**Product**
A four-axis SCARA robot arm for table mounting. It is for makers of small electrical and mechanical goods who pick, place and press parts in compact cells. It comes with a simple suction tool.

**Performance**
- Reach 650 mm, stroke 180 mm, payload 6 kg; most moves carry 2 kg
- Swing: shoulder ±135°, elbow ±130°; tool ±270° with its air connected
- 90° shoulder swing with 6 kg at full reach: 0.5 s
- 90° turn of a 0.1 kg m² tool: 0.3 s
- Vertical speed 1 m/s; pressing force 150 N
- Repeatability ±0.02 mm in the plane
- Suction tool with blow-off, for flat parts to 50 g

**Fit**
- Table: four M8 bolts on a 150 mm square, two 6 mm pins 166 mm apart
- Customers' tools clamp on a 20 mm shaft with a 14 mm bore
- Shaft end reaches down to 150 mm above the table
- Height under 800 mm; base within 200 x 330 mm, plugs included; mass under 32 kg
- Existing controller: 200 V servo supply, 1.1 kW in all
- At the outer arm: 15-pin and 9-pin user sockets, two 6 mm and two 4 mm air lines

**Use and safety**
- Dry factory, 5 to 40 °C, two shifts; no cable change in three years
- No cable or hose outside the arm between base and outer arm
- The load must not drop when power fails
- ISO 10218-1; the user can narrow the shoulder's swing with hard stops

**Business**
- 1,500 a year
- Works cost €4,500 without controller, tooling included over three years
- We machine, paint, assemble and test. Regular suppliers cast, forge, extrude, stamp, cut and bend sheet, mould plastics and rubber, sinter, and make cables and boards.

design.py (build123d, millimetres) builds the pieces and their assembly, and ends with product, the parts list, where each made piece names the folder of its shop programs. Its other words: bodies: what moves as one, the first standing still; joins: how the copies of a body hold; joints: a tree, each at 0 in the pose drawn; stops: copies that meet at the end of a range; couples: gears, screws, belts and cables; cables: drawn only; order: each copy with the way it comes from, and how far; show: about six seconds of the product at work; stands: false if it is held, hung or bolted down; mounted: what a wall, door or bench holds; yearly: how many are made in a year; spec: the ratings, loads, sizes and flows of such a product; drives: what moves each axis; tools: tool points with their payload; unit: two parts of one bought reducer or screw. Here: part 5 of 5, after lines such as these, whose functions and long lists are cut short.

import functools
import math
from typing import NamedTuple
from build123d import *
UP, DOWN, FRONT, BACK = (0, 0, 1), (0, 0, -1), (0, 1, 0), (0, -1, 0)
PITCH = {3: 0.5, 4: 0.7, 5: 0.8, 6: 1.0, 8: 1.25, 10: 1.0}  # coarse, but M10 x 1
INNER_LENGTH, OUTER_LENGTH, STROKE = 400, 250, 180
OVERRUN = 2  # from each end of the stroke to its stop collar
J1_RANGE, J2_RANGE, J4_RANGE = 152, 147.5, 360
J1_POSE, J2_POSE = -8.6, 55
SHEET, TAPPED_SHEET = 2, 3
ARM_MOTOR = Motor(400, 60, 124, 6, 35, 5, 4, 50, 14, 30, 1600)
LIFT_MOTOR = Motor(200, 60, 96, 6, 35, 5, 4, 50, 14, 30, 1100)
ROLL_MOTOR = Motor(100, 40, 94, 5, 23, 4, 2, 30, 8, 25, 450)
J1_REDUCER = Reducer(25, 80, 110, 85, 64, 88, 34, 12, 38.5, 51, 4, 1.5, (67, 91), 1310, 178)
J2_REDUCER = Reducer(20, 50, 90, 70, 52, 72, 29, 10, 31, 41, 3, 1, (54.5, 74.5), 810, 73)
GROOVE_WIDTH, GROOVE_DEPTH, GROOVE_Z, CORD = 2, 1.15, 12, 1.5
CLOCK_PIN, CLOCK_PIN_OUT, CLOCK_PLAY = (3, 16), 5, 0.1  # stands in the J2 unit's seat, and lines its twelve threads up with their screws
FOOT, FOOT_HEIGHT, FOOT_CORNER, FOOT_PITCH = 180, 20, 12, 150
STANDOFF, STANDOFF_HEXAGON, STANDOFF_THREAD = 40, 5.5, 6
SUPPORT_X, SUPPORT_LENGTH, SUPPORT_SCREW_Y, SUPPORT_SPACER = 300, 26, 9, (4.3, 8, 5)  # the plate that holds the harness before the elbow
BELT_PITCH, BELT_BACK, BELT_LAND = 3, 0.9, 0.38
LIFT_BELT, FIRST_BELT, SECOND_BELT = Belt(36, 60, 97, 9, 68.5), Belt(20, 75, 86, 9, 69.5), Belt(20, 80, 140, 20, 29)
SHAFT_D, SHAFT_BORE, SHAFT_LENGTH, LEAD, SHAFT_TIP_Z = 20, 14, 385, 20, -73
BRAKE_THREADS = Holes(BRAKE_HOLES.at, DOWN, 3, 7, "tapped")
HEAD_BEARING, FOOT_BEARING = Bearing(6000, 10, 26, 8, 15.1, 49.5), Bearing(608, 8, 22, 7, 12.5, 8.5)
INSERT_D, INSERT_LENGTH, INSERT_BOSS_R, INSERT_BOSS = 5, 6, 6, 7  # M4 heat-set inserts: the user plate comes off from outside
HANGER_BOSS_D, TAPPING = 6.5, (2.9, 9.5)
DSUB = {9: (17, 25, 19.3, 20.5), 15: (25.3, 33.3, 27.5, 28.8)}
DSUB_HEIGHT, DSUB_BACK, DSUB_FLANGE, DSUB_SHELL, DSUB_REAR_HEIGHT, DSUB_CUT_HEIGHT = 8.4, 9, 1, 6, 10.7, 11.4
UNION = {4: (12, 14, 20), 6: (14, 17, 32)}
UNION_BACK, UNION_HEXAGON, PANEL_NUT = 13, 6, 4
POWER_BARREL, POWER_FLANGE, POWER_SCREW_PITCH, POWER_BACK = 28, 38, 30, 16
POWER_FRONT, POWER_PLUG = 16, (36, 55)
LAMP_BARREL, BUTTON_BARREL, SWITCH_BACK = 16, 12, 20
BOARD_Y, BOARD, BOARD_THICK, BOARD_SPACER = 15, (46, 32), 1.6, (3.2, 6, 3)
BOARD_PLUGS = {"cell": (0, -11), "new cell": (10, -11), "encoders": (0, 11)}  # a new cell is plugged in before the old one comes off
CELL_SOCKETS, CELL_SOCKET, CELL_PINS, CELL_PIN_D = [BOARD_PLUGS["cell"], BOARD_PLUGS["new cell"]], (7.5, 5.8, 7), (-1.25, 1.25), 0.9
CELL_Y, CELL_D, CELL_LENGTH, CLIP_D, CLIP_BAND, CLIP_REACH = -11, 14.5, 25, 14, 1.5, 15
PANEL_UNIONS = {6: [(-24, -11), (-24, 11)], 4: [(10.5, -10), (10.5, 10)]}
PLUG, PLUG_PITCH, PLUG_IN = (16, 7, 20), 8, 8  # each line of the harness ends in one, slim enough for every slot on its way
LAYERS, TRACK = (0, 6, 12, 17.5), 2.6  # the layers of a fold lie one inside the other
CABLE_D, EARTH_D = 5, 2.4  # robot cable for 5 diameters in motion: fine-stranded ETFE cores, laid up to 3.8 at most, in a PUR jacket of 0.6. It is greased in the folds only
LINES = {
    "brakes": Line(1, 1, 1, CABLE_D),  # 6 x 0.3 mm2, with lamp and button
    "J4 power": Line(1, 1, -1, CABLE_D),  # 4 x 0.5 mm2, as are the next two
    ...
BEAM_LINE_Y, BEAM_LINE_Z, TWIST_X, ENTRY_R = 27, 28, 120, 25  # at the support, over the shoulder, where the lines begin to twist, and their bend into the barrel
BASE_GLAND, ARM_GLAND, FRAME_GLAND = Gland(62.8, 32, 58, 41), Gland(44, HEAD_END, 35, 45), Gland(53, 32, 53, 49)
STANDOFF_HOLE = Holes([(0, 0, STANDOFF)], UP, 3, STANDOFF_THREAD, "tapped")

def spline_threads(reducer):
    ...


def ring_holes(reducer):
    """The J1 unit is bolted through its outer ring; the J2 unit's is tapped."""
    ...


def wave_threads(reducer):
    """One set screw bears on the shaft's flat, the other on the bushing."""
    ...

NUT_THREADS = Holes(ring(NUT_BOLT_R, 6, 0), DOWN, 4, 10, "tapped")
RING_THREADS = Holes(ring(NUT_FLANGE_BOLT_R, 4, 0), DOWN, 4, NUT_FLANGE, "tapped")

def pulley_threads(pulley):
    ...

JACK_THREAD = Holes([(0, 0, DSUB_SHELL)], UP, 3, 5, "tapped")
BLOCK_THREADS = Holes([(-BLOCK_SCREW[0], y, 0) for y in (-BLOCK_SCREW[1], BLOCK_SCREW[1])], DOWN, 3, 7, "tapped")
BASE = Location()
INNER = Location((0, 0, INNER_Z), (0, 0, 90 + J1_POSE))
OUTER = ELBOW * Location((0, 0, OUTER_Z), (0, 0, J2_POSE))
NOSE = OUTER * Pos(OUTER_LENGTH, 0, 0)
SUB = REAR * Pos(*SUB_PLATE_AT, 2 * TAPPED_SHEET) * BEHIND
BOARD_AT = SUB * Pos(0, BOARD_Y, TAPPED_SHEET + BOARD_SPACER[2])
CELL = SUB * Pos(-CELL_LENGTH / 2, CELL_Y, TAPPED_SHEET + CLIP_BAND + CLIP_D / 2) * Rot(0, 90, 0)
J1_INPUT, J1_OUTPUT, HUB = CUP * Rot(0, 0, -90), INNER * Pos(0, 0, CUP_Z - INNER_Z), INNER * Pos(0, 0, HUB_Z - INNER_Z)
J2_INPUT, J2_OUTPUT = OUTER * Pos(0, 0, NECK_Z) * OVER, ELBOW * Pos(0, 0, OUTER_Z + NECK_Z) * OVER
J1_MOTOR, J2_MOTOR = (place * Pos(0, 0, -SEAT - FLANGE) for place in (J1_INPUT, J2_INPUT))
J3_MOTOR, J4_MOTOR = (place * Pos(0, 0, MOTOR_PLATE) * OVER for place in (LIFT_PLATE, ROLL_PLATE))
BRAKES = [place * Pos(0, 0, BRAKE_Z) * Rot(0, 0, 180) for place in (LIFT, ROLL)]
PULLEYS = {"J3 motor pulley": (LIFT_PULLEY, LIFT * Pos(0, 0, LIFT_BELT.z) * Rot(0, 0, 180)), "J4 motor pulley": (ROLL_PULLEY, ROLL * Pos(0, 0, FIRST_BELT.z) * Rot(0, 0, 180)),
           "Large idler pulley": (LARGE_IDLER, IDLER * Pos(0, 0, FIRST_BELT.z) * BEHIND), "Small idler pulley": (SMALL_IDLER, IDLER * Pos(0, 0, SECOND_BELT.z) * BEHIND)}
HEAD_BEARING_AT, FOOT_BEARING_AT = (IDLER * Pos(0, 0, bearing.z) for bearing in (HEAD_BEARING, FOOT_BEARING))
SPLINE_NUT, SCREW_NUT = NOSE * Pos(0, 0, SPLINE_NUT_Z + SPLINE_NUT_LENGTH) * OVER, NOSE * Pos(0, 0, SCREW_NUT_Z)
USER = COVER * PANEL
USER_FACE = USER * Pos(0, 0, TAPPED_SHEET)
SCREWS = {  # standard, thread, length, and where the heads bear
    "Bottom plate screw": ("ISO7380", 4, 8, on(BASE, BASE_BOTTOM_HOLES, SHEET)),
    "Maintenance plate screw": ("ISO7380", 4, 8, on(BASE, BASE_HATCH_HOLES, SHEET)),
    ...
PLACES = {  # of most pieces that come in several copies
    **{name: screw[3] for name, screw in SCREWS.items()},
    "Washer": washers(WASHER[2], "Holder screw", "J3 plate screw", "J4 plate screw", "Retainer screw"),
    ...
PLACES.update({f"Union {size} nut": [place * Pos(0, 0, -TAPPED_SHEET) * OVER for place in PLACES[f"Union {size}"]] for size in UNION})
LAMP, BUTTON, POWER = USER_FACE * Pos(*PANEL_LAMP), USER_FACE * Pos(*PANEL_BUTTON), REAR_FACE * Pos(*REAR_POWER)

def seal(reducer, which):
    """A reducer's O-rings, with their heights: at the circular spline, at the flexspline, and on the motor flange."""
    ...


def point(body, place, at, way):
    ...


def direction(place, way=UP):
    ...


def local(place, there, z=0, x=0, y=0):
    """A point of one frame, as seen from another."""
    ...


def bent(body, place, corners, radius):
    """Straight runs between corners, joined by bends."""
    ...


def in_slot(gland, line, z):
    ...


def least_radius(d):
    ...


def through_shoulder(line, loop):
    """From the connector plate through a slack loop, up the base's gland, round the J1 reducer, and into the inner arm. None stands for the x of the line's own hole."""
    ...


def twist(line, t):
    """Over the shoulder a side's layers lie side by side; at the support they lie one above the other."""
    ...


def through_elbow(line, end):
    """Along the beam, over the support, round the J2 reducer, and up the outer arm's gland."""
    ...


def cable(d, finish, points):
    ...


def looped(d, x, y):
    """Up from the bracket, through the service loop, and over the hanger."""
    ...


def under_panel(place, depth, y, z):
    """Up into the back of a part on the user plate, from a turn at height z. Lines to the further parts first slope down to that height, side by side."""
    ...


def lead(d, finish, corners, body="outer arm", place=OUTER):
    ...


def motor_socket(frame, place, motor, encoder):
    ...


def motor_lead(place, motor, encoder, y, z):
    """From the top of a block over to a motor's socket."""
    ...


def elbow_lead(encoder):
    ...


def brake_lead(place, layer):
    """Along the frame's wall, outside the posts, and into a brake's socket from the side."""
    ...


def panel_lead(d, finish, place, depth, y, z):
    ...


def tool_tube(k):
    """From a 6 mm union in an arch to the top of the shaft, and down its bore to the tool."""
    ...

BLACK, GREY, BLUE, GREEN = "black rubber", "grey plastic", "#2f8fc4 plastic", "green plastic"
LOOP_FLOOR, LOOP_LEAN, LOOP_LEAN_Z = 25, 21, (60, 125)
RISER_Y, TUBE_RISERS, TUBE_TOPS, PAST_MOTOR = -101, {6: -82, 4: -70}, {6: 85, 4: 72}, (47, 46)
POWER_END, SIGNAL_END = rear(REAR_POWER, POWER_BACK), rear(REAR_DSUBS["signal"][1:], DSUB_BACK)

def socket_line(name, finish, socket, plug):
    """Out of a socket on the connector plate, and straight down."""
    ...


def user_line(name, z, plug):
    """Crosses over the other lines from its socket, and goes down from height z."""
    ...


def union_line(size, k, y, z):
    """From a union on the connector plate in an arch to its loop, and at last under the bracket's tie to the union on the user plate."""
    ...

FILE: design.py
def shoulder_lead(encoder, start):
    """Down from the connector plate, along the floor past the J1 motor, and back over into its socket."""
    end, d, floor = motor_socket(BASE, J1_MOTOR, ARM_MOTOR, encoder), 3 if encoder else CABLE_D, LOOP_FLOOR - TRACK
    x, y, top = math.copysign(PAST_MOTOR[0], end.X), PAST_MOTOR[1], end.Z + 7 * d
    corners = [start, (start.X, RISER_Y - 3, start.Z), (start.X, RISER_Y - 3, floor), (x, -y, floor), (x, y, floor), (x, y, top), (end.X, end.Y, top), end]
    return lead(d, GREY if encoder else BLACK, corners, "base", BASE)


def cell_wire(finish, z, way):
    end, plug = local(SUB, CELL, z), Vector(way * 1.25, BOARD_Y + BOARD_PLUGS["cell"][1], TAPPED_SHEET + BOARD_SPACER[2] + BOARD_THICK + CELL_SOCKET[2])
    return lead(1.2, finish, [end, end + Vector(way * 7, 0, 0), end + Vector(way * 7, 0, 16), (plug.X, plug.Y, end.Z + 16), plug], "base", SUB)


def board_lead():
    plug = local(BASE, BOARD_AT, BOARD_THICK, *BOARD_PLUGS["encoders"])
    return lead(2, BLACK, [plug, (plug.X, RISER_Y - 3, plug.Z), (SIGNAL_END.X - 8, RISER_Y - 3, SIGNAL_END.Z), SIGNAL_END + Vector(-8, 0, 0)], "base", BASE)


def crimp(frame, k, side, beyond=0):
    """A wire's place in the barrel of an earth terminal, or so far before it."""
    return local(frame, PLACES["Earth terminal"][k], 2.3, 18 + beyond, side * EARTH_D / 2)


def earth_wires():
    """In a chain: power socket, connector plate, inner arm, harness bracket, user plate."""
    line, radius, low, high, x, y, z = LINES["earth"], least_radius(EARTH_D), crimp(BASE, 0, 1), crimp(BASE, 0, -1, 13), -68, -13, 197
    above, socket, top = BEAM_LINE_Z + 12, POWER_END.X - 10, TUBE_TOPS[6]
    shoulder = through_shoulder(line, [low, (-6, low.Y, low.Z), (-6, low.Y, top + 4), (None, TUBE_RISERS[4] + 4, top + 4), (None, TUBE_RISERS[4] + 4, None)])
    shoulder += bent("inner arm", INNER, [in_slot(ARM_GLAND, line, 0), in_slot(ARM_GLAND, line, above), (10, -30, above), crimp(INNER, 3, -1, 22), crimp(INNER, 3, -1)], radius)
    elbow = bent("inner arm", INNER, [crimp(INNER, 3, 1), crimp(INNER, 3, 1, 23), crimp(INNER, 3, 1, 23) + Vector(0, 0, above + 2), (TWIST_X - 35, twist(line, 0)[1], above), (TWIST_X - 10, *twist(line, 0)[1:]), twist(line, 0)], radius)
    elbow += through_elbow(line, [(-63, -4, 45), crimp(OUTER, 1, -1, 10) - Vector(0, 0, 30), crimp(OUTER, 1, -1, 10), crimp(OUTER, 1, -1)])
    return [lead(EARTH_D, GREEN, [(socket, POWER_END.Y, high.Z), (socket, RISER_Y - 11, high.Z), (high.X, RISER_Y - 11, high.Z), high, crimp(BASE, 0, -1)], "base", BASE),
            cable(EARTH_D, GREEN, shoulder), cable(EARTH_D, GREEN, elbow),
            lead(EARTH_D, GREEN, [crimp(OUTER, 1, 1), crimp(OUTER, 1, 1, 10), crimp(OUTER, 1, 1, 10) + Vector(0, 0, 40), (x, y, 170), *looped(EARTH_D, x + 6, y),
                                  *under_panel(PLACES["Earth terminal"][2] * Pos(28, 0, 2.3), 0, y, z), crimp(OUTER, 2, 0)])]


CABLES = [
    *[socket_line(name, BLACK, POWER_END, plug) for name, plug in zip(("J2 power", "J3 power", "J4 power", "brakes"), PLACES["Power block plug"])],
    user_line("user 15", 92, PLACES["Signal block plug"][0]), user_line("user 9", 110, PLACES["Signal block plug"][1]),
    *[socket_line(name, GREY, SIGNAL_END, plug) for name, plug in zip(("encoder supply", "encoder data"), PLACES["Signal block plug"][2:])],
    *[union_line(6, k, 7.5, 208) for k in (0, 1)],
    *[union_line(4, k, 2.2, 193) for k in (0, 1)],
    shoulder_lead(False, POWER_END + Vector(9, 0, -3)), shoulder_lead(True, SIGNAL_END),
    *earth_wires(), board_lead(), cell_wire("black plastic", 0, -1), cell_wire("red plastic", CELL_LENGTH, 1),
    elbow_lead(False), motor_lead(J3_MOTOR, LIFT_MOTOR, False, -34, 180), motor_lead(J4_MOTOR, ROLL_MOTOR, False, -28, 168),
    elbow_lead(True), motor_lead(J3_MOTOR, LIFT_MOTOR, True, 33, 190), motor_lead(J4_MOTOR, ROLL_MOTOR, True, 25, 185),
    brake_lead(BRAKES[0], 1), brake_lead(BRAKES[1], 0),
    panel_lead(CABLE_D, GREY, PLACES["D-sub 15"][1] * Pos(11, 0, 0), DSUB_BACK, 13.5, 225), panel_lead(CABLE_D, GREY, PLACES["D-sub 9"][1] * Pos(7, 0, 0), DSUB_BACK, 19, 200),
    panel_lead(2.5, BLACK, LAMP, SWITCH_BACK, -16, 188), panel_lead(2.5, BLACK, BUTTON, SWITCH_BACK, -19, 184),
    tool_tube(0), tool_tube(1),
    lead(4, "#1c2a38 plastic", [local(USER_FACE, PLACES["Union 4"][2], UNION[4][2] - 5), (*PANEL_UNIONS[4][0], 32), (34, -14, 74), (34, 14, 74), (*PANEL_UNIONS[4][1], 32), local(USER_FACE, PLACES["Union 4"][3], UNION[4][2] - 5)], place=USER_FACE),
]


# Helpers for the lists of pieces and the order of assembly
def copies(*names):
    return [copy for name in names for copy in ([name] if name.rsplit("-", 1)[-1].isdigit() else [f"{name}-{k + 1}" for k in range(len(PLACES.get(name, [BASE])))])]


def numbered(name, first, last):
    return [f"{name}-{k}" for k in range(first, last + 1)]


def put(names, way=UP, travel=60):
    return {"put": [name if name[0] == "@" else copy for name in ([names] if isinstance(names, str) else names) for copy in copies(name)], "from": list(way), "travel": travel}


def fit(*names, travel=40):
    """Screws, nuts and fittings, each along its own axis."""
    steps = {}
    for copy in copies(*names):
        name, k = copy.rsplit("-", 1)
        steps.setdefault((name, tuple(direction(PLACES[name][int(k) - 1]))), []).append(copy)
    return [put(group, way, travel) for (_, way), group in steps.items()]


def laid(name, how):
    return {"put": copies(name), "in_place": how}


def motor_parts(name, k=1):
    return [f"{name} motor {part}-{k}" for part in ("housing", "stator", "rotor", "encoder")]


def reducer_parts(joint):
    return [f"{joint} {part}" for part in ("circular spline", "bearing inner ring", "bearing outer ring", "flexspline")]


def arm_motor_unit(joint, k, place):
    way = direction(place)
    return {"group": f"{joint} motor unit", "steps": [
        put(motor_parts("Arm", k)), *fit(f"Motor O-ring-{k}"), put(f"{joint} motor flange", way), *fit(f"{joint} motor screw", travel=130), laid(f"{joint} flange O-ring", "opened"), put(f"{joint} wave generator", way),
        *fit(f"{joint} wave generator screw-1", f"Bushing-{k}", f"{joint} wave generator screw-2")]}


def belt_drive(joint, k, washers_at, shift):
    """The cage of motor plate and brake is slid in under its belt; the motor, with its pulley, is then dropped through the plate into the brake's hub."""
    spacers = numbered("Brake spacer", 4 * k - 3, 4 * k)
    cage = [put(f"{joint} motor plate"), put(spacers, DOWN), {"group": f"{joint} brake", "steps": [put(f"Brake plate-{k}"), put([f"{joint} brake body", f"{joint} brake disc"]), *fit(f"{joint} brake screw")]},
            put(f"@{joint} brake", DOWN), *fit(*numbered("Spacer washer", 4 * k - 3, 4 * k), f"{joint} spacer screw")]
    return [{"group": f"{joint} cage", "steps": cage}, {"put": [f"@{joint} cage"], "path": [[round(v * shift, 2) for v in direction(OUTER, (1, 0, 0))], [0, 0, 70]]},
            {"group": f"{joint} motor unit", "steps": [put(motor_parts(joint)), put(f"{joint} motor pulley", DOWN), *fit(f"{joint} motor pulley screw")]}, put(f"@{joint} motor unit"),
            *fit(f"{joint} motor screw", travel=110), put(numbered("Washer", *washers_at)), *fit(f"{joint} plate screw")]


def union_steps(first):
    return [step for size in (6, 4) for k in (first, first + 1) for step in fit(f"Union {size}-{k}", f"Union {size} nut-{k}")]


def earth_steps(k):
    stack = (f"Earth screw-{k}", f"Earth washer-{2 * k - 1}", f"Earth nut-{2 * k - 1}", f"Earth terminal-{k}", f"Earth washer-{2 * k}", f"Earth nut-{2 * k}")
    return [step for copy in stack for step in fit(copy, travel=20)]


def made(folder, material, finish):
    return {"folder": folder, "material": material, "finish": finish}


def bought(name, material, finish, grams, *threads, **more):
    return {"bought": name, "material": material, "finish": finish, "grams": grams, **({"threads": list(threads)} if threads else {}), **more}


def thread(male, d, pitch, start, end):
    return {"male": male, "d": d, "pitch": pitch, "from": [0, 0, start], "to": [0, 0, end]}


def tapped(*patterns):
    return [{"male": False, "d": h.d, "pitch": PITCH[h.d], "from": [round(v, 3) for v in p], "to": [round(v, 3) for v in Vector(p) - Vector(h.out) * h.depth]} for h in patterns for p in h.at]


def motor_pieces(name, motor):
    unit = f"AC servo motor 200 V {motor.watts} W, {motor.square} square, with shaft seal and 17-bit absolute encoder"
    parts = (("housing", "aluminium", "black paint", 0.33), ("stator", "electrical steel", "copper", 0.33), ("rotor", "steel", "bright steel", 0.27), ("encoder", "PBT", "black plastic", 0.07))
    return {f"{name} motor {part}": bought(unit, material, finish, round(share * motor.grams)) for part, material, finish, share in parts}

def reducer_pieces(joint, reducer):
    unit = f"strain wave reducer, high-torque hat unit {reducer.size}, {reducer.ratio} to 1, {reducer.peak} N m peak, with crossed roller bearing"
    parts = (("circular spline", 0.15, []), ("bearing inner ring", 0.25, [spline_threads(reducer)]), ("bearing outer ring", 0.32, [h for h in [ring_holes(reducer)] if h.kind == "tapped"]),
             ("flexspline", 0.12, []), ("wave generator", 0.16, wave_threads(reducer)))
    pieces = {f"{joint} {part}": bought(unit, "alloy steel", "bright steel", round(share * reducer.grams), *tapped(*holes)) for part, share, holes in parts}
    return pieces | {f"{joint} {at} O-ring": {"bought": "ORING {:g}x{:g}".format(*seal(reducer, k)[:2])} for k, at in enumerate(("spline", "flexspline", "flange"))}


def belt_piece(belt):
    return bought(f"timing belt round-tooth 3 mm (3GT), {belt.width} wide, endless, {belt.teeth * BELT_PITCH} long, {belt.teeth} teeth", "rubber", "black rubber", round(belt.teeth * belt.width * 0.0066, 1), flexible=True)


def brake_pieces(joint, motor):
    unit = f"spring-applied brake, thin type with pilot and counter-plate, 0.6 N m, 24 V 6 W, bore {motor.shaft}"
    return {f"{joint} brake body": bought(unit, "steel", "zinc steel", 140, *tapped(BRAKE_THREADS)), f"{joint} brake disc": bought(unit, "steel", "black linings", 20)}


def screw_piece(standard, d, length):
    if length == 15:
        return bought(f"socket cap screw M{d} x {length}, JIS B 1176, class 12.9", "alloy steel", "blackened steel", round(0.16 * d * d, 1), thread(True, d, PITCH[d], 0, -length))
    return {"bought": f"{standard} M{d}x{length}"}


def panel_nut(d):
    return bought(f"panel nut M{d}x1", "brass", "nickel", round(d * 0.18, 1), thread(False, d, 1, 0, PANEL_NUT))


def hinge(name, on_body, moves, place, **more):
    return {"name": name, "type": "hinge", "on": on_body, "moves": moves, "at": [round(v, 3) for v in place.position], "axis": list(UP), **more}


CASTING, PAINT, IVORY = "aluminium A356", "#e3e2d8 paint", "#dedecf plastic"
ALLOY, SHEET_STEEL, ACETAL, BRIGHT = "aluminium 6061-T6", "steel DC01", "acetal (POM)", "aluminium"
SCREW_SPLINE = "ball screw spline 20 x 20, hollow, with both nuts in support bearings"
BLOCK_UNITS = {"Power": ("keyed connector block with four latching plugs, 18 poles, 250 V 9 A, panel mount", "white plastic"), "Signal": ("keyed connector block with four latching plugs, 34 poles, 50 V 2 A, panel mount", "black plastic")}
SIGNAL_HOOD, PILOT_LAMP, VACUUM_CUP = "high-density D-sub 26 plug, female, with hood and gland", "pilot lamp, orange LED, 24 V 0.5 W, M16", "vacuum suction cup 12 mm on a stem, flat, nitrile, M10x1 male with thread sealant, 4 N"

product = {
    "name": "SCARA robot, 650 reach, 6 kg",
    "yearly": 1500,
    "pieces": {
        "Base": made("base", CASTING, PAINT),
        "Bottom plate": made("bottom_plate", SHEET_STEEL, "zinc steel"),
        "Maintenance plate": made("maintenance_plate", SHEET_STEEL, PAINT),
        "Connector plate": made("connector_plate", SHEET_STEEL, "nickel"),
        "Sub plate": made("sub_plate", SHEET_STEEL, "zinc steel"),
        "Battery board": made("battery_board", "FR4", "green plastic"),
        "Reducer flange": made("reducer_flange", CASTING, BRIGHT),
        "Top ring": made("top_ring", "aluminium 5052-H32", BRIGHT),
        "J1 motor flange": made("j1_motor_flange", ALLOY, BRIGHT),
        "J2 motor flange": made("j2_motor_flange", ALLOY, BRIGHT),
        "Bushing": made("bushing", "brass C360", "brass"),
        "Hub": made("hub", ALLOY, BRIGHT),
        "Buffer": made("buffer", "TPU", "#b98a4a plastic"),
        **{f"{at} grommet": made(f"{at.split()[0].lower()}_grommet", "rubber NBR", "black rubber") for at in ("Base", "Inner arm", "Outer arm")},
        **{f"{at} gland ring": made(f"{at.split()[0].lower()}_gland_ring", "mild steel S235", "zinc steel") for at in ("Base", "Inner arm", "Outer arm")},
        "Drum": made("drum", ACETAL, "white plastic"),
        "Drum roof": made("drum_roof", ACETAL, "white plastic"),
        "Inner arm": made("inner_arm", CASTING, PAINT),
        "Guide sleeve": made("guide_sleeve", ACETAL, "white plastic"),
        "Hatch cover": made("hatch_cover", SHEET_STEEL, PAINT),
        "Cable support": made("cable_support", SHEET_STEEL, "zinc steel"),
        "Lid": made("lid", "ABS", "#d8d5c0 plastic"),
        "Outer arm frame": made("frame", CASTING, PAINT),
        "J3 motor plate": made("lift_plate", "mild steel S235", "zinc steel"),
        "J4 motor plate": made("roll_plate", "mild steel S235", "zinc steel"),
        "Belt guard": made("belt_guard", "aluminium 5052-H32", BRIGHT),
        "Brake plate": made("brake_plate", "mild steel S235", "zinc steel"),
        "Brake spacer": made("brake_spacer", "free-cutting steel 11SMnPb30", "blackened steel"),
        "Idler holder": made("holder", ALLOY, BRIGHT),
        "Idler shaft": made("idler_shaft", "steel C45", "bright steel"),
        "Idler spacer": made("idler_spacer", ALLOY, BRIGHT),
        "Screw pulley": made("screw_pulley", ALLOY, BRIGHT),
        "Spline pulley": made("spline_pulley", ALLOY, BRIGHT),
        "Screw pulley flange": made("screw_pulley_flange", "aluminium 5052-H32", BRIGHT),
        "Spline pulley flange": made("spline_pulley_flange", "aluminium 5052-H32", BRIGHT),
        "Shaft bumper": made("bumper", "TPU", "#b98a4a plastic"),
        "Nut plate": made("nut_plate", ALLOY, BRIGHT),
        "Stop collar": made("collar", "free-cutting steel 11SMnPb30", "nickel"),
        "Harness bracket": made("harness_bracket", SHEET_STEEL, "zinc steel"),
        "Top cover": made("top_cover", "ABS", IVORY),
        "Hanger": made("hanger", ACETAL, "white plastic"),
        "User plate": made("user_plate", SHEET_STEEL, "zinc steel"),
        "Bottom cover": made("bottom_cover", "ABS", IVORY),
        "Tool body": made("tool_body", ALLOY, "#9aa3ad anodised aluminium"),
        "Tool cap": made("tool_cap", ALLOY, "black anodised aluminium"),
        **motor_pieces("Arm", ARM_MOTOR), **motor_pieces("J3", LIFT_MOTOR), **motor_pieces("J4", ROLL_MOTOR),
        **reducer_pieces("J1", J1_REDUCER), **reducer_pieces("J2", J2_REDUCER),
        **brake_pieces("J3", LIFT_MOTOR), **brake_pieces("J4", ROLL_MOTOR),
        "Shaft": bought(SCREW_SPLINE, "bearing steel", "#6b5d55 steel", 455),
        "Screw nut": bought(SCREW_SPLINE, "bearing steel", "bright steel", 340, *tapped(NUT_THREADS)),
        "Spline nut": bought(SCREW_SPLINE, "bearing steel", "bright steel", 460, *tapped(NUT_THREADS)),
        "Nut bearing ring": bought(SCREW_SPLINE, "bearing steel", "bright steel", 200, *tapped(RING_THREADS)),
        "Shaft circlip": bought("shaft circlip DIN 471 20 x 1.2, groove 19 x 1.3", "spring steel", "blackened spring steel", 1.3),
        "J3 belt": belt_piece(LIFT_BELT), "J4 first belt": belt_piece(FIRST_BELT), "J4 second belt": belt_piece(SECOND_BELT),
        **{name: bought(f"toothed pulley, round tooth 3 mm (3GT), {p.teeth} teeth, {p.belt.width} wide, bore {p.bore}, flanged", "aluminium 6061", BRIGHT, p.grams, *tapped(*pulley_threads(p))) for name, (p, _) in PULLEYS.items()},
        **{f"{name} {ring_name} ring": {"bought": f"BEARING {bearing.number}"} for name, bearing in (("Idler bearing", HEAD_BEARING), ("Idler foot bearing", FOOT_BEARING)) for ring_name in ("inner", "outer")},
        "Cell": bought("lithium cell ER14250, 3.6 V 1.2 Ah, with leads", "steel", "#6a4c93 plastic", 10),
        "Cell socket": bought("keyed pin header, 2 poles, 2.5 mm pitch, for soldering", "PA66", "white plastic", 0.3),
        "Cell clip": bought(f"nylon P-clip {CLIP_D} mm, 10 wide, M3", "PA66", "black plastic", 1.3, flexible=True),
        "Power socket": bought("circular power socket, 24 poles, square flange: motors 200 V 13 A, brakes and lamp 24 V 1 A", "zinc", "black plastic", 45, thread(True, POWER_BARREL, 1.5, POWER_FRONT - 10, POWER_FRONT)),
        "Power plug": bought("circular power plug, 24 poles, 250 V 13 A, with coupling nut", "PA66", "black plastic", 60, thread(False, POWER_BARREL, 1.5, -10, 0)),
        "Signal socket": bought("high-density D-sub 26 panel connector, male, 125 V 3 A", "steel", "nickel", 9),
        "Signal plug": bought(SIGNAL_HOOD, "ABS", "#8d9092 plastic", 22),
        "Signal plug gland": bought(SIGNAL_HOOD, "brass", "nickel", 12),
        **{f"D-sub {pins}": bought(f"D-sub {pins} panel socket, 125 V 3 A", "steel", "nickel", pins * 0.6) for pins in DSUB},
        **{f"{at} jack screw": bought("D-sub jack screw M3", "brass", "nickel", 1, thread(True, 3, PITCH[3], 0, -5), *tapped(JACK_THREAD)) for at in ("Rear", "User")},
        **{f"Union {size}": bought(f"bulkhead push-in union, {size} mm tube, 10 bar", "brass", finish, grams, thread(True, UNION[size][0], 1, 0, -UNION_BACK)) for size, finish, grams in ((4, "nickel", 14), (6, "#8f959a plastic", 22))},
        **{f"Union {size} nut": panel_nut(UNION[size][0]) for size in UNION},
        "Lamp base": bought(PILOT_LAMP, "PC", "white plastic", 9, thread(True, LAMP_BARREL, 1, 0, -SWITCH_BACK)),
        "Lamp lens": bought(PILOT_LAMP, "PC", "#e8561c plastic", 3),
        "Lamp nut": panel_nut(LAMP_BARREL),
        "Brake release button": bought("push button, momentary, 24 V 2 A, M12", "PA66", "black plastic", 6, thread(True, BUTTON_BARREL, 1, 0, -SWITCH_BACK)),
        "Button nut": panel_nut(BUTTON_BARREL),
        **{f"{name} block": bought(unit, "PA66", finish, 12, *tapped(BLOCK_THREADS)) for name, (unit, finish) in BLOCK_UNITS.items()},
        **{f"{name} block plug": bought(unit, "PA66", finish, 2) for name, (unit, finish) in BLOCK_UNITS.items()},
        **{name: bought("cable tie 3.6 x 140, nylon, 180 N", "PA66", "natural white nylon", 0.7, flexible=True) for name in ("Cable tie", "Support tie", "Hanger tie")},
        "Earth terminal": bought("crimp ring terminal M4, 1.5-2.5 mm2", "copper, tinned", "tin", 0.8),
        "Tube fitting": bought("push-in pneumatic fitting M5 with gasket, 6 mm tube, round body with inner hexagon, 10 bar", "brass", "nickel", 5, thread(True, 5, PITCH[5], 0, -4)),
        "Suction cup fitting": bought(VACUUM_CUP, "brass", "nickel", 12, thread(True, 10, PITCH[10], 0, 6)),
        "Suction cup": bought(VACUUM_CUP, "nitrile rubber", "black rubber", 0.5, flexible=True),
        "Board spacer": bought("round spacer, bore {}, outside {}, {} long, nylon".format(*BOARD_SPACER), "PA66", "natural white nylon", 0.1),
        **{f"{at} spacer": bought("round spacer M4 x {2}, bore {0}, outside {1}, aluminium".format(*SUPPORT_SPACER), "aluminium", BRIGHT, 0.5) for at in ("Support", "Guard")},
        "Drum standoff": bought(f"male-female hexagon standoff M3 x {STANDOFF} + {STANDOFF_THREAD}, {STANDOFF_HEXAGON} across flats, brass", "brass", "nickel", 8.8,
                                thread(True, 3, PITCH[3], 0, -STANDOFF_THREAD), *tapped(STANDOFF_HOLE)),
        "Hanger screw": {"bought": "TAPPING {}x{}".format(*TAPPING)},
        "Dowel": {"bought": "ISO2338 5x14"},
        "Clocking pin": {"bought": "ISO2338 {}x{}".format(*CLOCK_PIN)},
        "Washer": {"bought": "ISO7089 M4"},
        "Earth nut": {"bought": "ISO4032 M4"},
        "Earth washer": bought("toothed lock washer DIN 6798 A 4.3", "spring steel", "zinc steel", 0.2),
        "Spacer washer": {"bought": "ISO7089 M3"},
        "Board washer": {"bought": "ISO7089 M3"},
        "User plate insert": {"bought": f"INSERT M4x{INSERT_LENGTH}"},
        "Motor O-ring": {"bought": f"ORING {ARM_MOTOR.pilot - 2 * CORD:g}x{CORD}"},
        **{name: screw_piece(*size[:3]) for name, size in SCREWS.items()},
    },
    "bodies": {
        "base": copies("Base"),
        "J1 rotor": copies("Arm motor rotor-1", "J1 wave generator", "J1 wave generator screw", "Bushing-1"),
        "inner arm": copies("Inner arm", "Hub", "Dowel", "Hub screw", "Inner arm screw", "J1 bearing outer ring", "J1 flexspline", "J1 flexspline O-ring", "Lid", "Lid screw", "Transport hole plug",
                            "Inner arm grommet", "Earth terminal-4", "Earth washer-7", "Earth washer-8", "Arm earth screw", "Cable support", "Support tie", "Support screw", "Support spacer", "Hatch cover", "Hatch cover screw",
                            "Drum", "Drum roof", "Drum standoff", "Drum screw", "Inner arm gland ring", "Inner arm gland screw", "Guide sleeve", "Clocking pin", "Stop hole plug",
                            "Buffer-3", "Buffer-4", "J2 stop bolt", "J2 ring screw", "J2 bearing outer ring", "J2 flexspline", "J2 flexspline O-ring"),
        "outer arm": copies("Outer arm frame", "J2 circular spline", "J2 bearing inner ring", "J2 spline O-ring", "J2 flange O-ring", "J2 spline screw", "J2 motor flange", "J2 flange screw", "J2 motor screw",
                            "Arm motor housing-2", "Arm motor stator-2", "Arm motor encoder-2",
                            *[f"{joint} {part}" for joint in ("J3", "J4") for part in ("motor housing", "motor stator", "motor encoder", "motor plate", "motor screw", "plate screw", "spacer screw", "brake body", "brake screw")],
                            "Brake plate-1", "Brake plate-2", "Brake spacer", "Spacer washer", "Washer", "J3 belt", "J4 first belt", "J4 second belt", "Idler holder", "Holder screw", "Retainer screw",
                            "Idler bearing outer ring", "Idler foot bearing outer ring", "Power block plug", "Signal block plug",
                            *numbered("Nut bearing ring", 1, 2), "Spline ring screw", "Screw ring screw", "Nut plate", "Nut plate screw", "Harness bracket", "Bracket screw", "Power block", "Signal block",
                            "Block screw", "Cable tie", "Top cover", "Top cover screw", "User plate", "User plate screw", "User plate insert", "Lamp base", "Lamp lens", "Lamp nut", "Brake release button",
                            "Button nut", "D-sub 9-2", "D-sub 15-2", "User jack screw", *[copy for name in ("Union 4", "Union 6", "Union 4 nut", "Union 6 nut") for copy in numbered(name, 3, 4)],
                            "Belt guard", "Guard spacer", "Guard screw", "Hanger", "Hanger screw", "Hanger tie", "Outer arm gland ring", "Outer arm gland screw",
                            "Bottom cover", "Bottom cover screw", "Outer arm grommet", "Motor O-ring-2", *numbered("Earth terminal", 2, 3), *numbered("Earth screw", 2, 3), *numbered("Earth washer", 3, 6), *numbered("Earth nut", 3, 6)),
        "J2 rotor": copies("Arm motor rotor-2", "J2 wave generator", "J2 wave generator screw", "Bushing-2"),
        "J3 rotor": copies("J3 motor rotor", "J3 motor pulley", "J3 motor pulley screw", "J3 brake disc"),
        "J4 rotor": copies("J4 motor rotor", "J4 motor pulley", "J4 motor pulley screw", "J4 brake disc"),
        "idler": copies("Idler shaft", "Idler spacer", "Idler bearing inner ring", "Idler foot bearing inner ring", "Large idler pulley", "Large idler pulley screw", "Small idler pulley", "Small idler pulley screw"),
        "screw nut": copies("Screw nut", "Screw pulley", "Screw pulley flange", "Screw pulley screw"),
        "spline nut": copies("Spline nut", "Spline pulley", "Spline pulley screw", "Spline pulley flange", "Pulley flange screw"),
        "shaft": copies("Shaft", *numbered("Stop collar", 1, 2), "Collar screw", "Shaft bumper", "Shaft circlip", "Tool body", "Tool screw", "Tool cap", "Cap screw", "Tube fitting", "Suction cup fitting", "Suction cup"),
    },
    "joins": [
        *[[inner, "Idler shaft-1", "press"] for inner in copies("Idler bearing inner ring", "Idler foot bearing inner ring")],
        *[[spacer, f"J{3 + k // 4} motor plate-1", "press"] for k, spacer in enumerate(copies("Brake spacer"))],
        *[[bumper, "Shaft-1", "press"] for bumper in copies("Shaft bumper")],
        ["Dowel-1", "Hub-1", "press"],
        ["Clocking pin-1", "Inner arm-1", "press"],
        ["Guide sleeve-1", "J2 flexspline-1", "press"],
        *[[buffer, bolt, "press"] for buffer, bolt in zip(copies("Buffer"), copies("J1 stop bolt", "J2 stop bolt"))],
        *[[insert, "Top cover-1", "press"] for insert in copies("User plate insert")],  # knurled, and melted in
        *[[f"{at} grommet-1", f"{seat}-1", "press"] for at, seat in (("Base", "Reducer flange"), ("Inner arm", "Inner arm"), ("Outer arm", "Outer arm frame"))],
        *[[f"Stop collar-{k}", "Shaft-1", "clamp"] for k in (1, 2)],
        ["Cell clip-1", "Cell-1", "clamp"],
        *[[socket, "Battery board-1", "press"] for socket in copies("Cell socket")],  # soldered in
        ["Cable tie-1", "Harness bracket-1", "tie"],
        *[[tie, "Hanger-1", "tie"] for tie in copies("Hanger tie")],
        *[[tie, "Cable support-1", "tie"] for tie in copies("Support tie")],
    ],
    "joints": [
        hinge("J1", "base", "inner arm", HUB, range=[-J1_RANGE - J1_POSE, J1_RANGE - J1_POSE]),
        hinge("J1 rotor", "base", "J1 rotor", J1_MOTOR),
        hinge("J2", "inner arm", "outer arm", J2_INPUT, range=[-J2_RANGE - J2_POSE, J2_RANGE - J2_POSE]),
        hinge("J2 rotor", "outer arm", "J2 rotor", J2_MOTOR),
        hinge("J4", "outer arm", "spline nut", NOSE, range=[-J4_RANGE, J4_RANGE]),
        {**hinge("J3", "spline nut", "shaft", NOSE, range=[-STROKE - OVERRUN, OVERRUN]), "type": "slide"},  # bumper to bumper; the controller keeps to the stroke
        hinge("screw nut", "outer arm", "screw nut", SCREW_NUT),
        hinge("J3 rotor", "outer arm", "J3 rotor", J3_MOTOR),
        hinge("idler", "outer arm", "idler", HEAD_BEARING_AT),
        hinge("J4 rotor", "outer arm", "J4 rotor", J4_MOTOR),
    ],
    "stops": [{"joint": "J3", "at": OVERRUN, "between": ["Shaft bumper-1", "Spline nut-1"]}, {"joint": "J3", "at": -STROKE - OVERRUN, "between": ["Shaft bumper-2", "Screw nut-1"]}],
    "couples": [
        {"follows": "J1 rotor", "drive": "J1", "ratio": -J1_REDUCER.ratio, "between": ["J1 wave generator-1", "J1 flexspline-1"], "unit": True},
        {"follows": "J2 rotor", "drive": "J2", "ratio": J2_REDUCER.ratio, "between": ["J2 wave generator-1", "J2 flexspline-1"], "unit": True},
        # The screw nut also turns degree for degree with J4, or the shaft would climb by one lead a turn
        {"follows": "screw nut", "drive": "J3", "ratio": -360 / LEAD, "between": ["Screw nut-1", "Shaft-1"], "unit": True},
        {"follows": "J3 rotor", "drive": "screw nut", "between": ["J3 motor pulley-1", "Screw pulley-1"], "belt": "J3 belt-1"},
        {"follows": "idler", "drive": "J4", "between": ["Small idler pulley-1", "Spline pulley-1"], "belt": "J4 second belt-1"},
        {"follows": "J4 rotor", "drive": "idler", "between": ["J4 motor pulley-1", "Large idler pulley-1"], "belt": "J4 first belt-1"},
    ],
    "drives": [  # J1 and J2 are limited by their reducers; J3 and J4 give the motor's torque less a tenth or so
        {"joint": "J1", "by": ["Arm motor stator-1", "Arm motor rotor-1"], "rated": 80, "peak": J1_REDUCER.peak, "speed": 420, "brake": False},
        {"joint": "J2", "by": ["Arm motor stator-2", "Arm motor rotor-2"], "rated": 33, "peak": J2_REDUCER.peak, "speed": 720, "brake": False},
        {"joint": "J3", "by": ["J3 motor stator-1", "J3 motor rotor-1"], "rated": 280, "peak": 840, "speed": 1100, "brake": True, "with": "J4"},
        {"joint": "J4", "by": ["J4 motor stator-1", "J4 motor rotor-1"], "rated": 4.3, "peak": 12.9, "speed": 2400, "brake": True},
    ],
    "tools": [{"on": "Shaft-1", "at": point("shaft", NOSE, (0, 0, SHAFT_TIP_Z), UP)[1], "payload_kg": 6}],
    # Supply: all rails come from the controller, which also holds the mains breaker, the rails' fuses, the four drivers with their overload trips, and the two-channel stop circuit that cuts them.
    # 200 V three-phase, power socket: J1 motor 2.8 A (8.4 peak) by its own lead; J2 2.8 A (8.4), J3 1.6 A (4.8) and J4 0.9 A (2.7) each by a line of its own, the power block and a lead; 0.5 mm2 a core.
    # 24 V 1 A, power socket, brake line and power block: J3 and J4 brakes, 0.25 A each, on the controller's brake outputs or the release button; lamp 0.02 A.
    # 5 V 0.6 A and serial data, signal socket: J1 encoder by its own lead; J2, J3 and J4 encoders by the encoder supply and data lines, the signal block and a lead each.
    # 3.6 V 0.2 mA, cell and battery board: keeps the encoders' turn counts, by the board's lead to the signal socket. Each of the board's two cell sockets has its own diode, which bars charging, and 100 ohms, which limit a short to 36 mA; the cell is changed with the mains off, the new one plugged in first.
    # Earth: 1.25 mm2 from the power socket to the connector plate's stud, the inner arm's screw, the harness bracket's stud and the user plate's; and a core in each motor's line.
    # User: 15 and 9 wires, 30 V 1 A, and two 6 mm and two 4 mm air tubes, 0.59 MPa, from the connector plate to the user plate; the wires go by the signal block.
    # Tool: the two 6 mm tubes carry vacuum and blow-off from valves outside the robot, down the shaft to the cap; one 4 mm loop joins the spare unions.
    # In the tool's box, for the lines beside the base: a non-return valve for the vacuum, and a two-way blow-off valve, 24 V, closed without current.
    "cables": CABLES,
    "order": [
        put("Base"), *fit("Eye hole plug", "Spare hole plug"),
        # The reducers' face seals are stuck in their grooves with the unit's grease
        # Each arm motor is centred: its flange screws are tightened lightly, the joint is turned through its range by hand, and they are then torqued crosswise
        {"group": "J1 unit", "steps": [
            put(reducer_parts("J1")), put("J1 flexspline O-ring"), put("Hub"), *fit("Hub screw"), put("Dowel"), put("J1 spline O-ring", DOWN), *fit("Drum standoff", travel=70), put("Drum", UP, 110),
            put("Reducer flange", DOWN, 130), *fit("J1 spline screw"), arm_motor_unit("J1", 1, J1_MOTOR), put("@J1 motor unit", DOWN), *fit("J1 flange screw", travel=140)]},
        put("@J1 unit", UP, 260), *fit("Reducer flange screw"),
        # The harness is made up and tested on its connector plate. Its slim plugs are passed through each ring and slot in turn, each fold is laid while its room is open, and each gland is closed on the lines' marks
        {"group": "connector plate", "steps": [
            put("Connector plate"), *union_steps(1), put(["Power socket", "Signal socket"], BACK), *fit("Power socket screw", "D-sub 9-1", "D-sub 15-1", "Rear jack screw"), *earth_steps(1)]},
        *[{"put": copies(name), "path": [[0, 0, -16], [0, -110, 0]]} for name in ("Base grommet", "Base gland ring")], *fit("Base gland screw"), put("@connector plate", BACK, 120), *fit("Connector plate screw"),
        put("Drum roof"), *fit("Drum screw"), put("Top ring"), *fit("Top ring screw"), *fit("J1 stop bolt"), put(numbered("Buffer", 1, 2)),
        {"group": "inner arm", "steps": [put("Inner arm"), put("Clocking pin", UP, 100)]},
        put("@inner arm"), *fit("Inner arm screw", travel=120), *fit("Transport hole plug", "Stop hole plug", "J2 stop bolt"), put(numbered("Buffer", 3, 4)),
        *[{"put": copies(name), "path": [[0, 0, 25], [round(v * 45, 2) for v in direction(INNER, (1, 0, 0))], [0, 0, 80]]} for name in ("Inner arm grommet", "Inner arm gland ring")],
        *[step for copy in ("Inner arm gland screw", "Earth washer-7", "Earth terminal-4", "Earth washer-8", "Arm earth screw") for step in fit(copy, travel=100)],
        {"group": "cable support", "steps": [put("Cable support"), *fit("Support spacer"), put("Hatch cover", DOWN), *fit("Support screw"), laid("Support tie", "tied")]},
        put("@cable support", DOWN), *fit("Hatch cover screw"),
        # The J2 unit and its sleeve go in first, so that the folds are laid between two walls, and are tried in the open; the frame is then turned on its pilot until its holes meet the spline's
        {"group": "J2 unit", "steps": [put(reducer_parts("J2")), put("J2 flexspline O-ring", DOWN), put("J2 spline O-ring")]},
        put("Guide sleeve", UP, 90), put("@J2 unit", UP, 100), *fit("J2 ring screw"), put("Outer arm frame", UP, 100), *fit("J2 spline screw", travel=130),
        put("Outer arm grommet", UP, 90), put("Outer arm gland ring", UP, 90), *fit("Outer arm gland screw", travel=90),
        arm_motor_unit("J2", 2, J2_MOTOR), put("@J2 motor unit", UP, 160), *fit("J2 flange screw", travel=150),
        # The screw nut never leaves its shaft. All else goes on over the plain tip, last the spline nut, whose balls are caged; the set then goes into the arm as one, with its two belts hung round it
        {"group": "screw spline", "steps": [
            put(["Shaft", "Screw nut", "Nut bearing ring-2"]), put("Nut plate", DOWN, 170), *fit("Screw ring screw"), put("Screw pulley", DOWN, 160), put("Screw pulley flange", DOWN, 150), *fit("Screw pulley screw"),
            {"group": "spline nut", "steps": [
                {"group": "spline pulley", "steps": [put("Spline pulley"), put("Spline pulley flange", DOWN), *fit("Pulley flange screw")]},
                put(["Spline nut", "Nut bearing ring-1"]), put("@spline pulley"), *fit("Spline pulley screw")]},
            put("@spline nut", DOWN, 130)]},
        put("@screw spline", UP, 180), *fit("Nut plate screw", "Spline ring screw"),
        put("Shaft bumper-1", DOWN), put("Stop collar-1", DOWN), put("Shaft bumper-2"), put("Stop collar-2"), laid("Shaft circlip", "opened"), *fit("Collar screw"),
        {"group": "idler", "steps": [
            put("Idler shaft"), put("Small idler pulley", DOWN), *fit("Small idler pulley screw"),
            put(["Idler foot bearing inner ring", "Idler foot bearing outer ring"], DOWN), put(["Idler bearing inner ring", "Idler bearing outer ring"])]},
        put("Idler holder", UP, 100), put("@idler", UP, 100), laid("J4 second belt", "wound"), put(numbered("Washer", 10, 11)), *fit("Retainer screw"), put(numbered("Washer", 1, 2)), *fit("Holder screw", travel=60),
        put("Idler spacer"), put("Large idler pulley"), *fit("Large idler pulley screw", travel=20),
        *belt_drive("J4", 2, (6, 9), -11.5), laid("J4 first belt", "wound"), *belt_drive("J3", 1, (3, 5), 3), laid("J3 belt", "wound"),
        *fit("Guard spacer", travel=110), put("Belt guard", UP, 110), *fit("Guard screw", travel=110),
        {"group": "bracket", "steps": [put("Harness bracket"), put(["Power block", "Signal block"], direction(OUTER, (1, 0, 0))), *fit("Block screw"), *earth_steps(2)]},
        put("@bracket"), *fit("Bracket screw"), laid("Cable tie", "tied"),
        *[{"put": copies(f"{name} block plug"), "path": [[0, 0, -PLUG_IN - 2], [round(v * 50, 2) for v in direction(OUTER, way)]]} for name, way in (("Power", BACK), ("Signal", FRONT))],
        # The top cover is made up beside the arm: its lines are connected, and tied to the hanger, before it goes on
        {"group": "top cover", "steps": [
            put("Top cover"), *fit("User plate insert"),
            {"group": "user plate", "steps": [
                put("User plate"), *earth_steps(3), *union_steps(3), put("Brake release button", direction(USER)), put("Button nut", direction(USER, DOWN)), put(["Lamp base", "Lamp lens"], direction(USER)),
                put("Lamp nut", direction(USER, DOWN)), *fit("D-sub 9-2", "D-sub 15-2", "User jack screw")]},
            put("@user plate", direction(USER)), *fit("User plate screw"), put("Hanger", DOWN, 170), laid("Hanger tie", "tied"), *fit("Hanger screw", travel=170)]},
        put("@top cover", UP, 260), *fit("Top cover screw", travel=200), put("Bottom cover", DOWN, 80), *fit("Bottom cover screw"),
        {"group": "tool", "steps": [put("Tool cap"), *fit("Tube fitting"), put(["Suction cup fitting", "Suction cup"], DOWN), put("Tool body"), *fit("Cap screw")]},
        put("@tool", DOWN), *fit("Tool screw"),
        {"group": "sub plate", "steps": [
            put("Sub plate"), *fit("Board spacer"), {"group": "battery board", "steps": [put("Battery board"), put("Cell socket", FRONT)]}, put("@battery board", FRONT), *fit("Board washer", "Board screw"), put("Cell clip", FRONT), put("Cell", (1, 0, 0)), *fit("Clip screw")]},
        put("@sub plate", BACK), *fit("Sub plate screw"),
        put("Maintenance plate", FRONT), *fit("Maintenance plate screw"), put("Bottom plate", DOWN), *fit("Bottom plate screw"), put("Lid"), *fit("Lid screw"),
        put("Power plug", BACK), put(["Signal plug", "Signal plug gland"], BACK), *fit("Signal plug screw"),
    ],
    "show": [
        {"move": {"J1": -40, "J2": 20}, "seconds": 0.8},
        {"move": {"J3": -170}, "seconds": 0.5},
        {"move": {"J3": -20}, "seconds": 0.5},
        {"move": {"J1": 60, "J2": -130, "J4": 180}, "seconds": 1.6},
        {"move": {"J3": -170}, "seconds": 0.5},
        {"move": {"J3": 0}, "seconds": 0.5},
        {"move": {"J1": 0, "J2": 0, "J4": 0}, "seconds": 1.4},
    ],
    "stands": False,
    "mounted": ["Base-1"],
    # 28 kg of robot and 0.2 kg of tool; the watts are the four motors' sum
    "spec": {"grams": 28200, "volts": 200, "watts": 1100, "mates": [["Base-1", f"holes {FOOT_PITCH}"]], "loads": [{"on": "Shaft-1", "newtons": 150, "way": list(UP)}]},
}
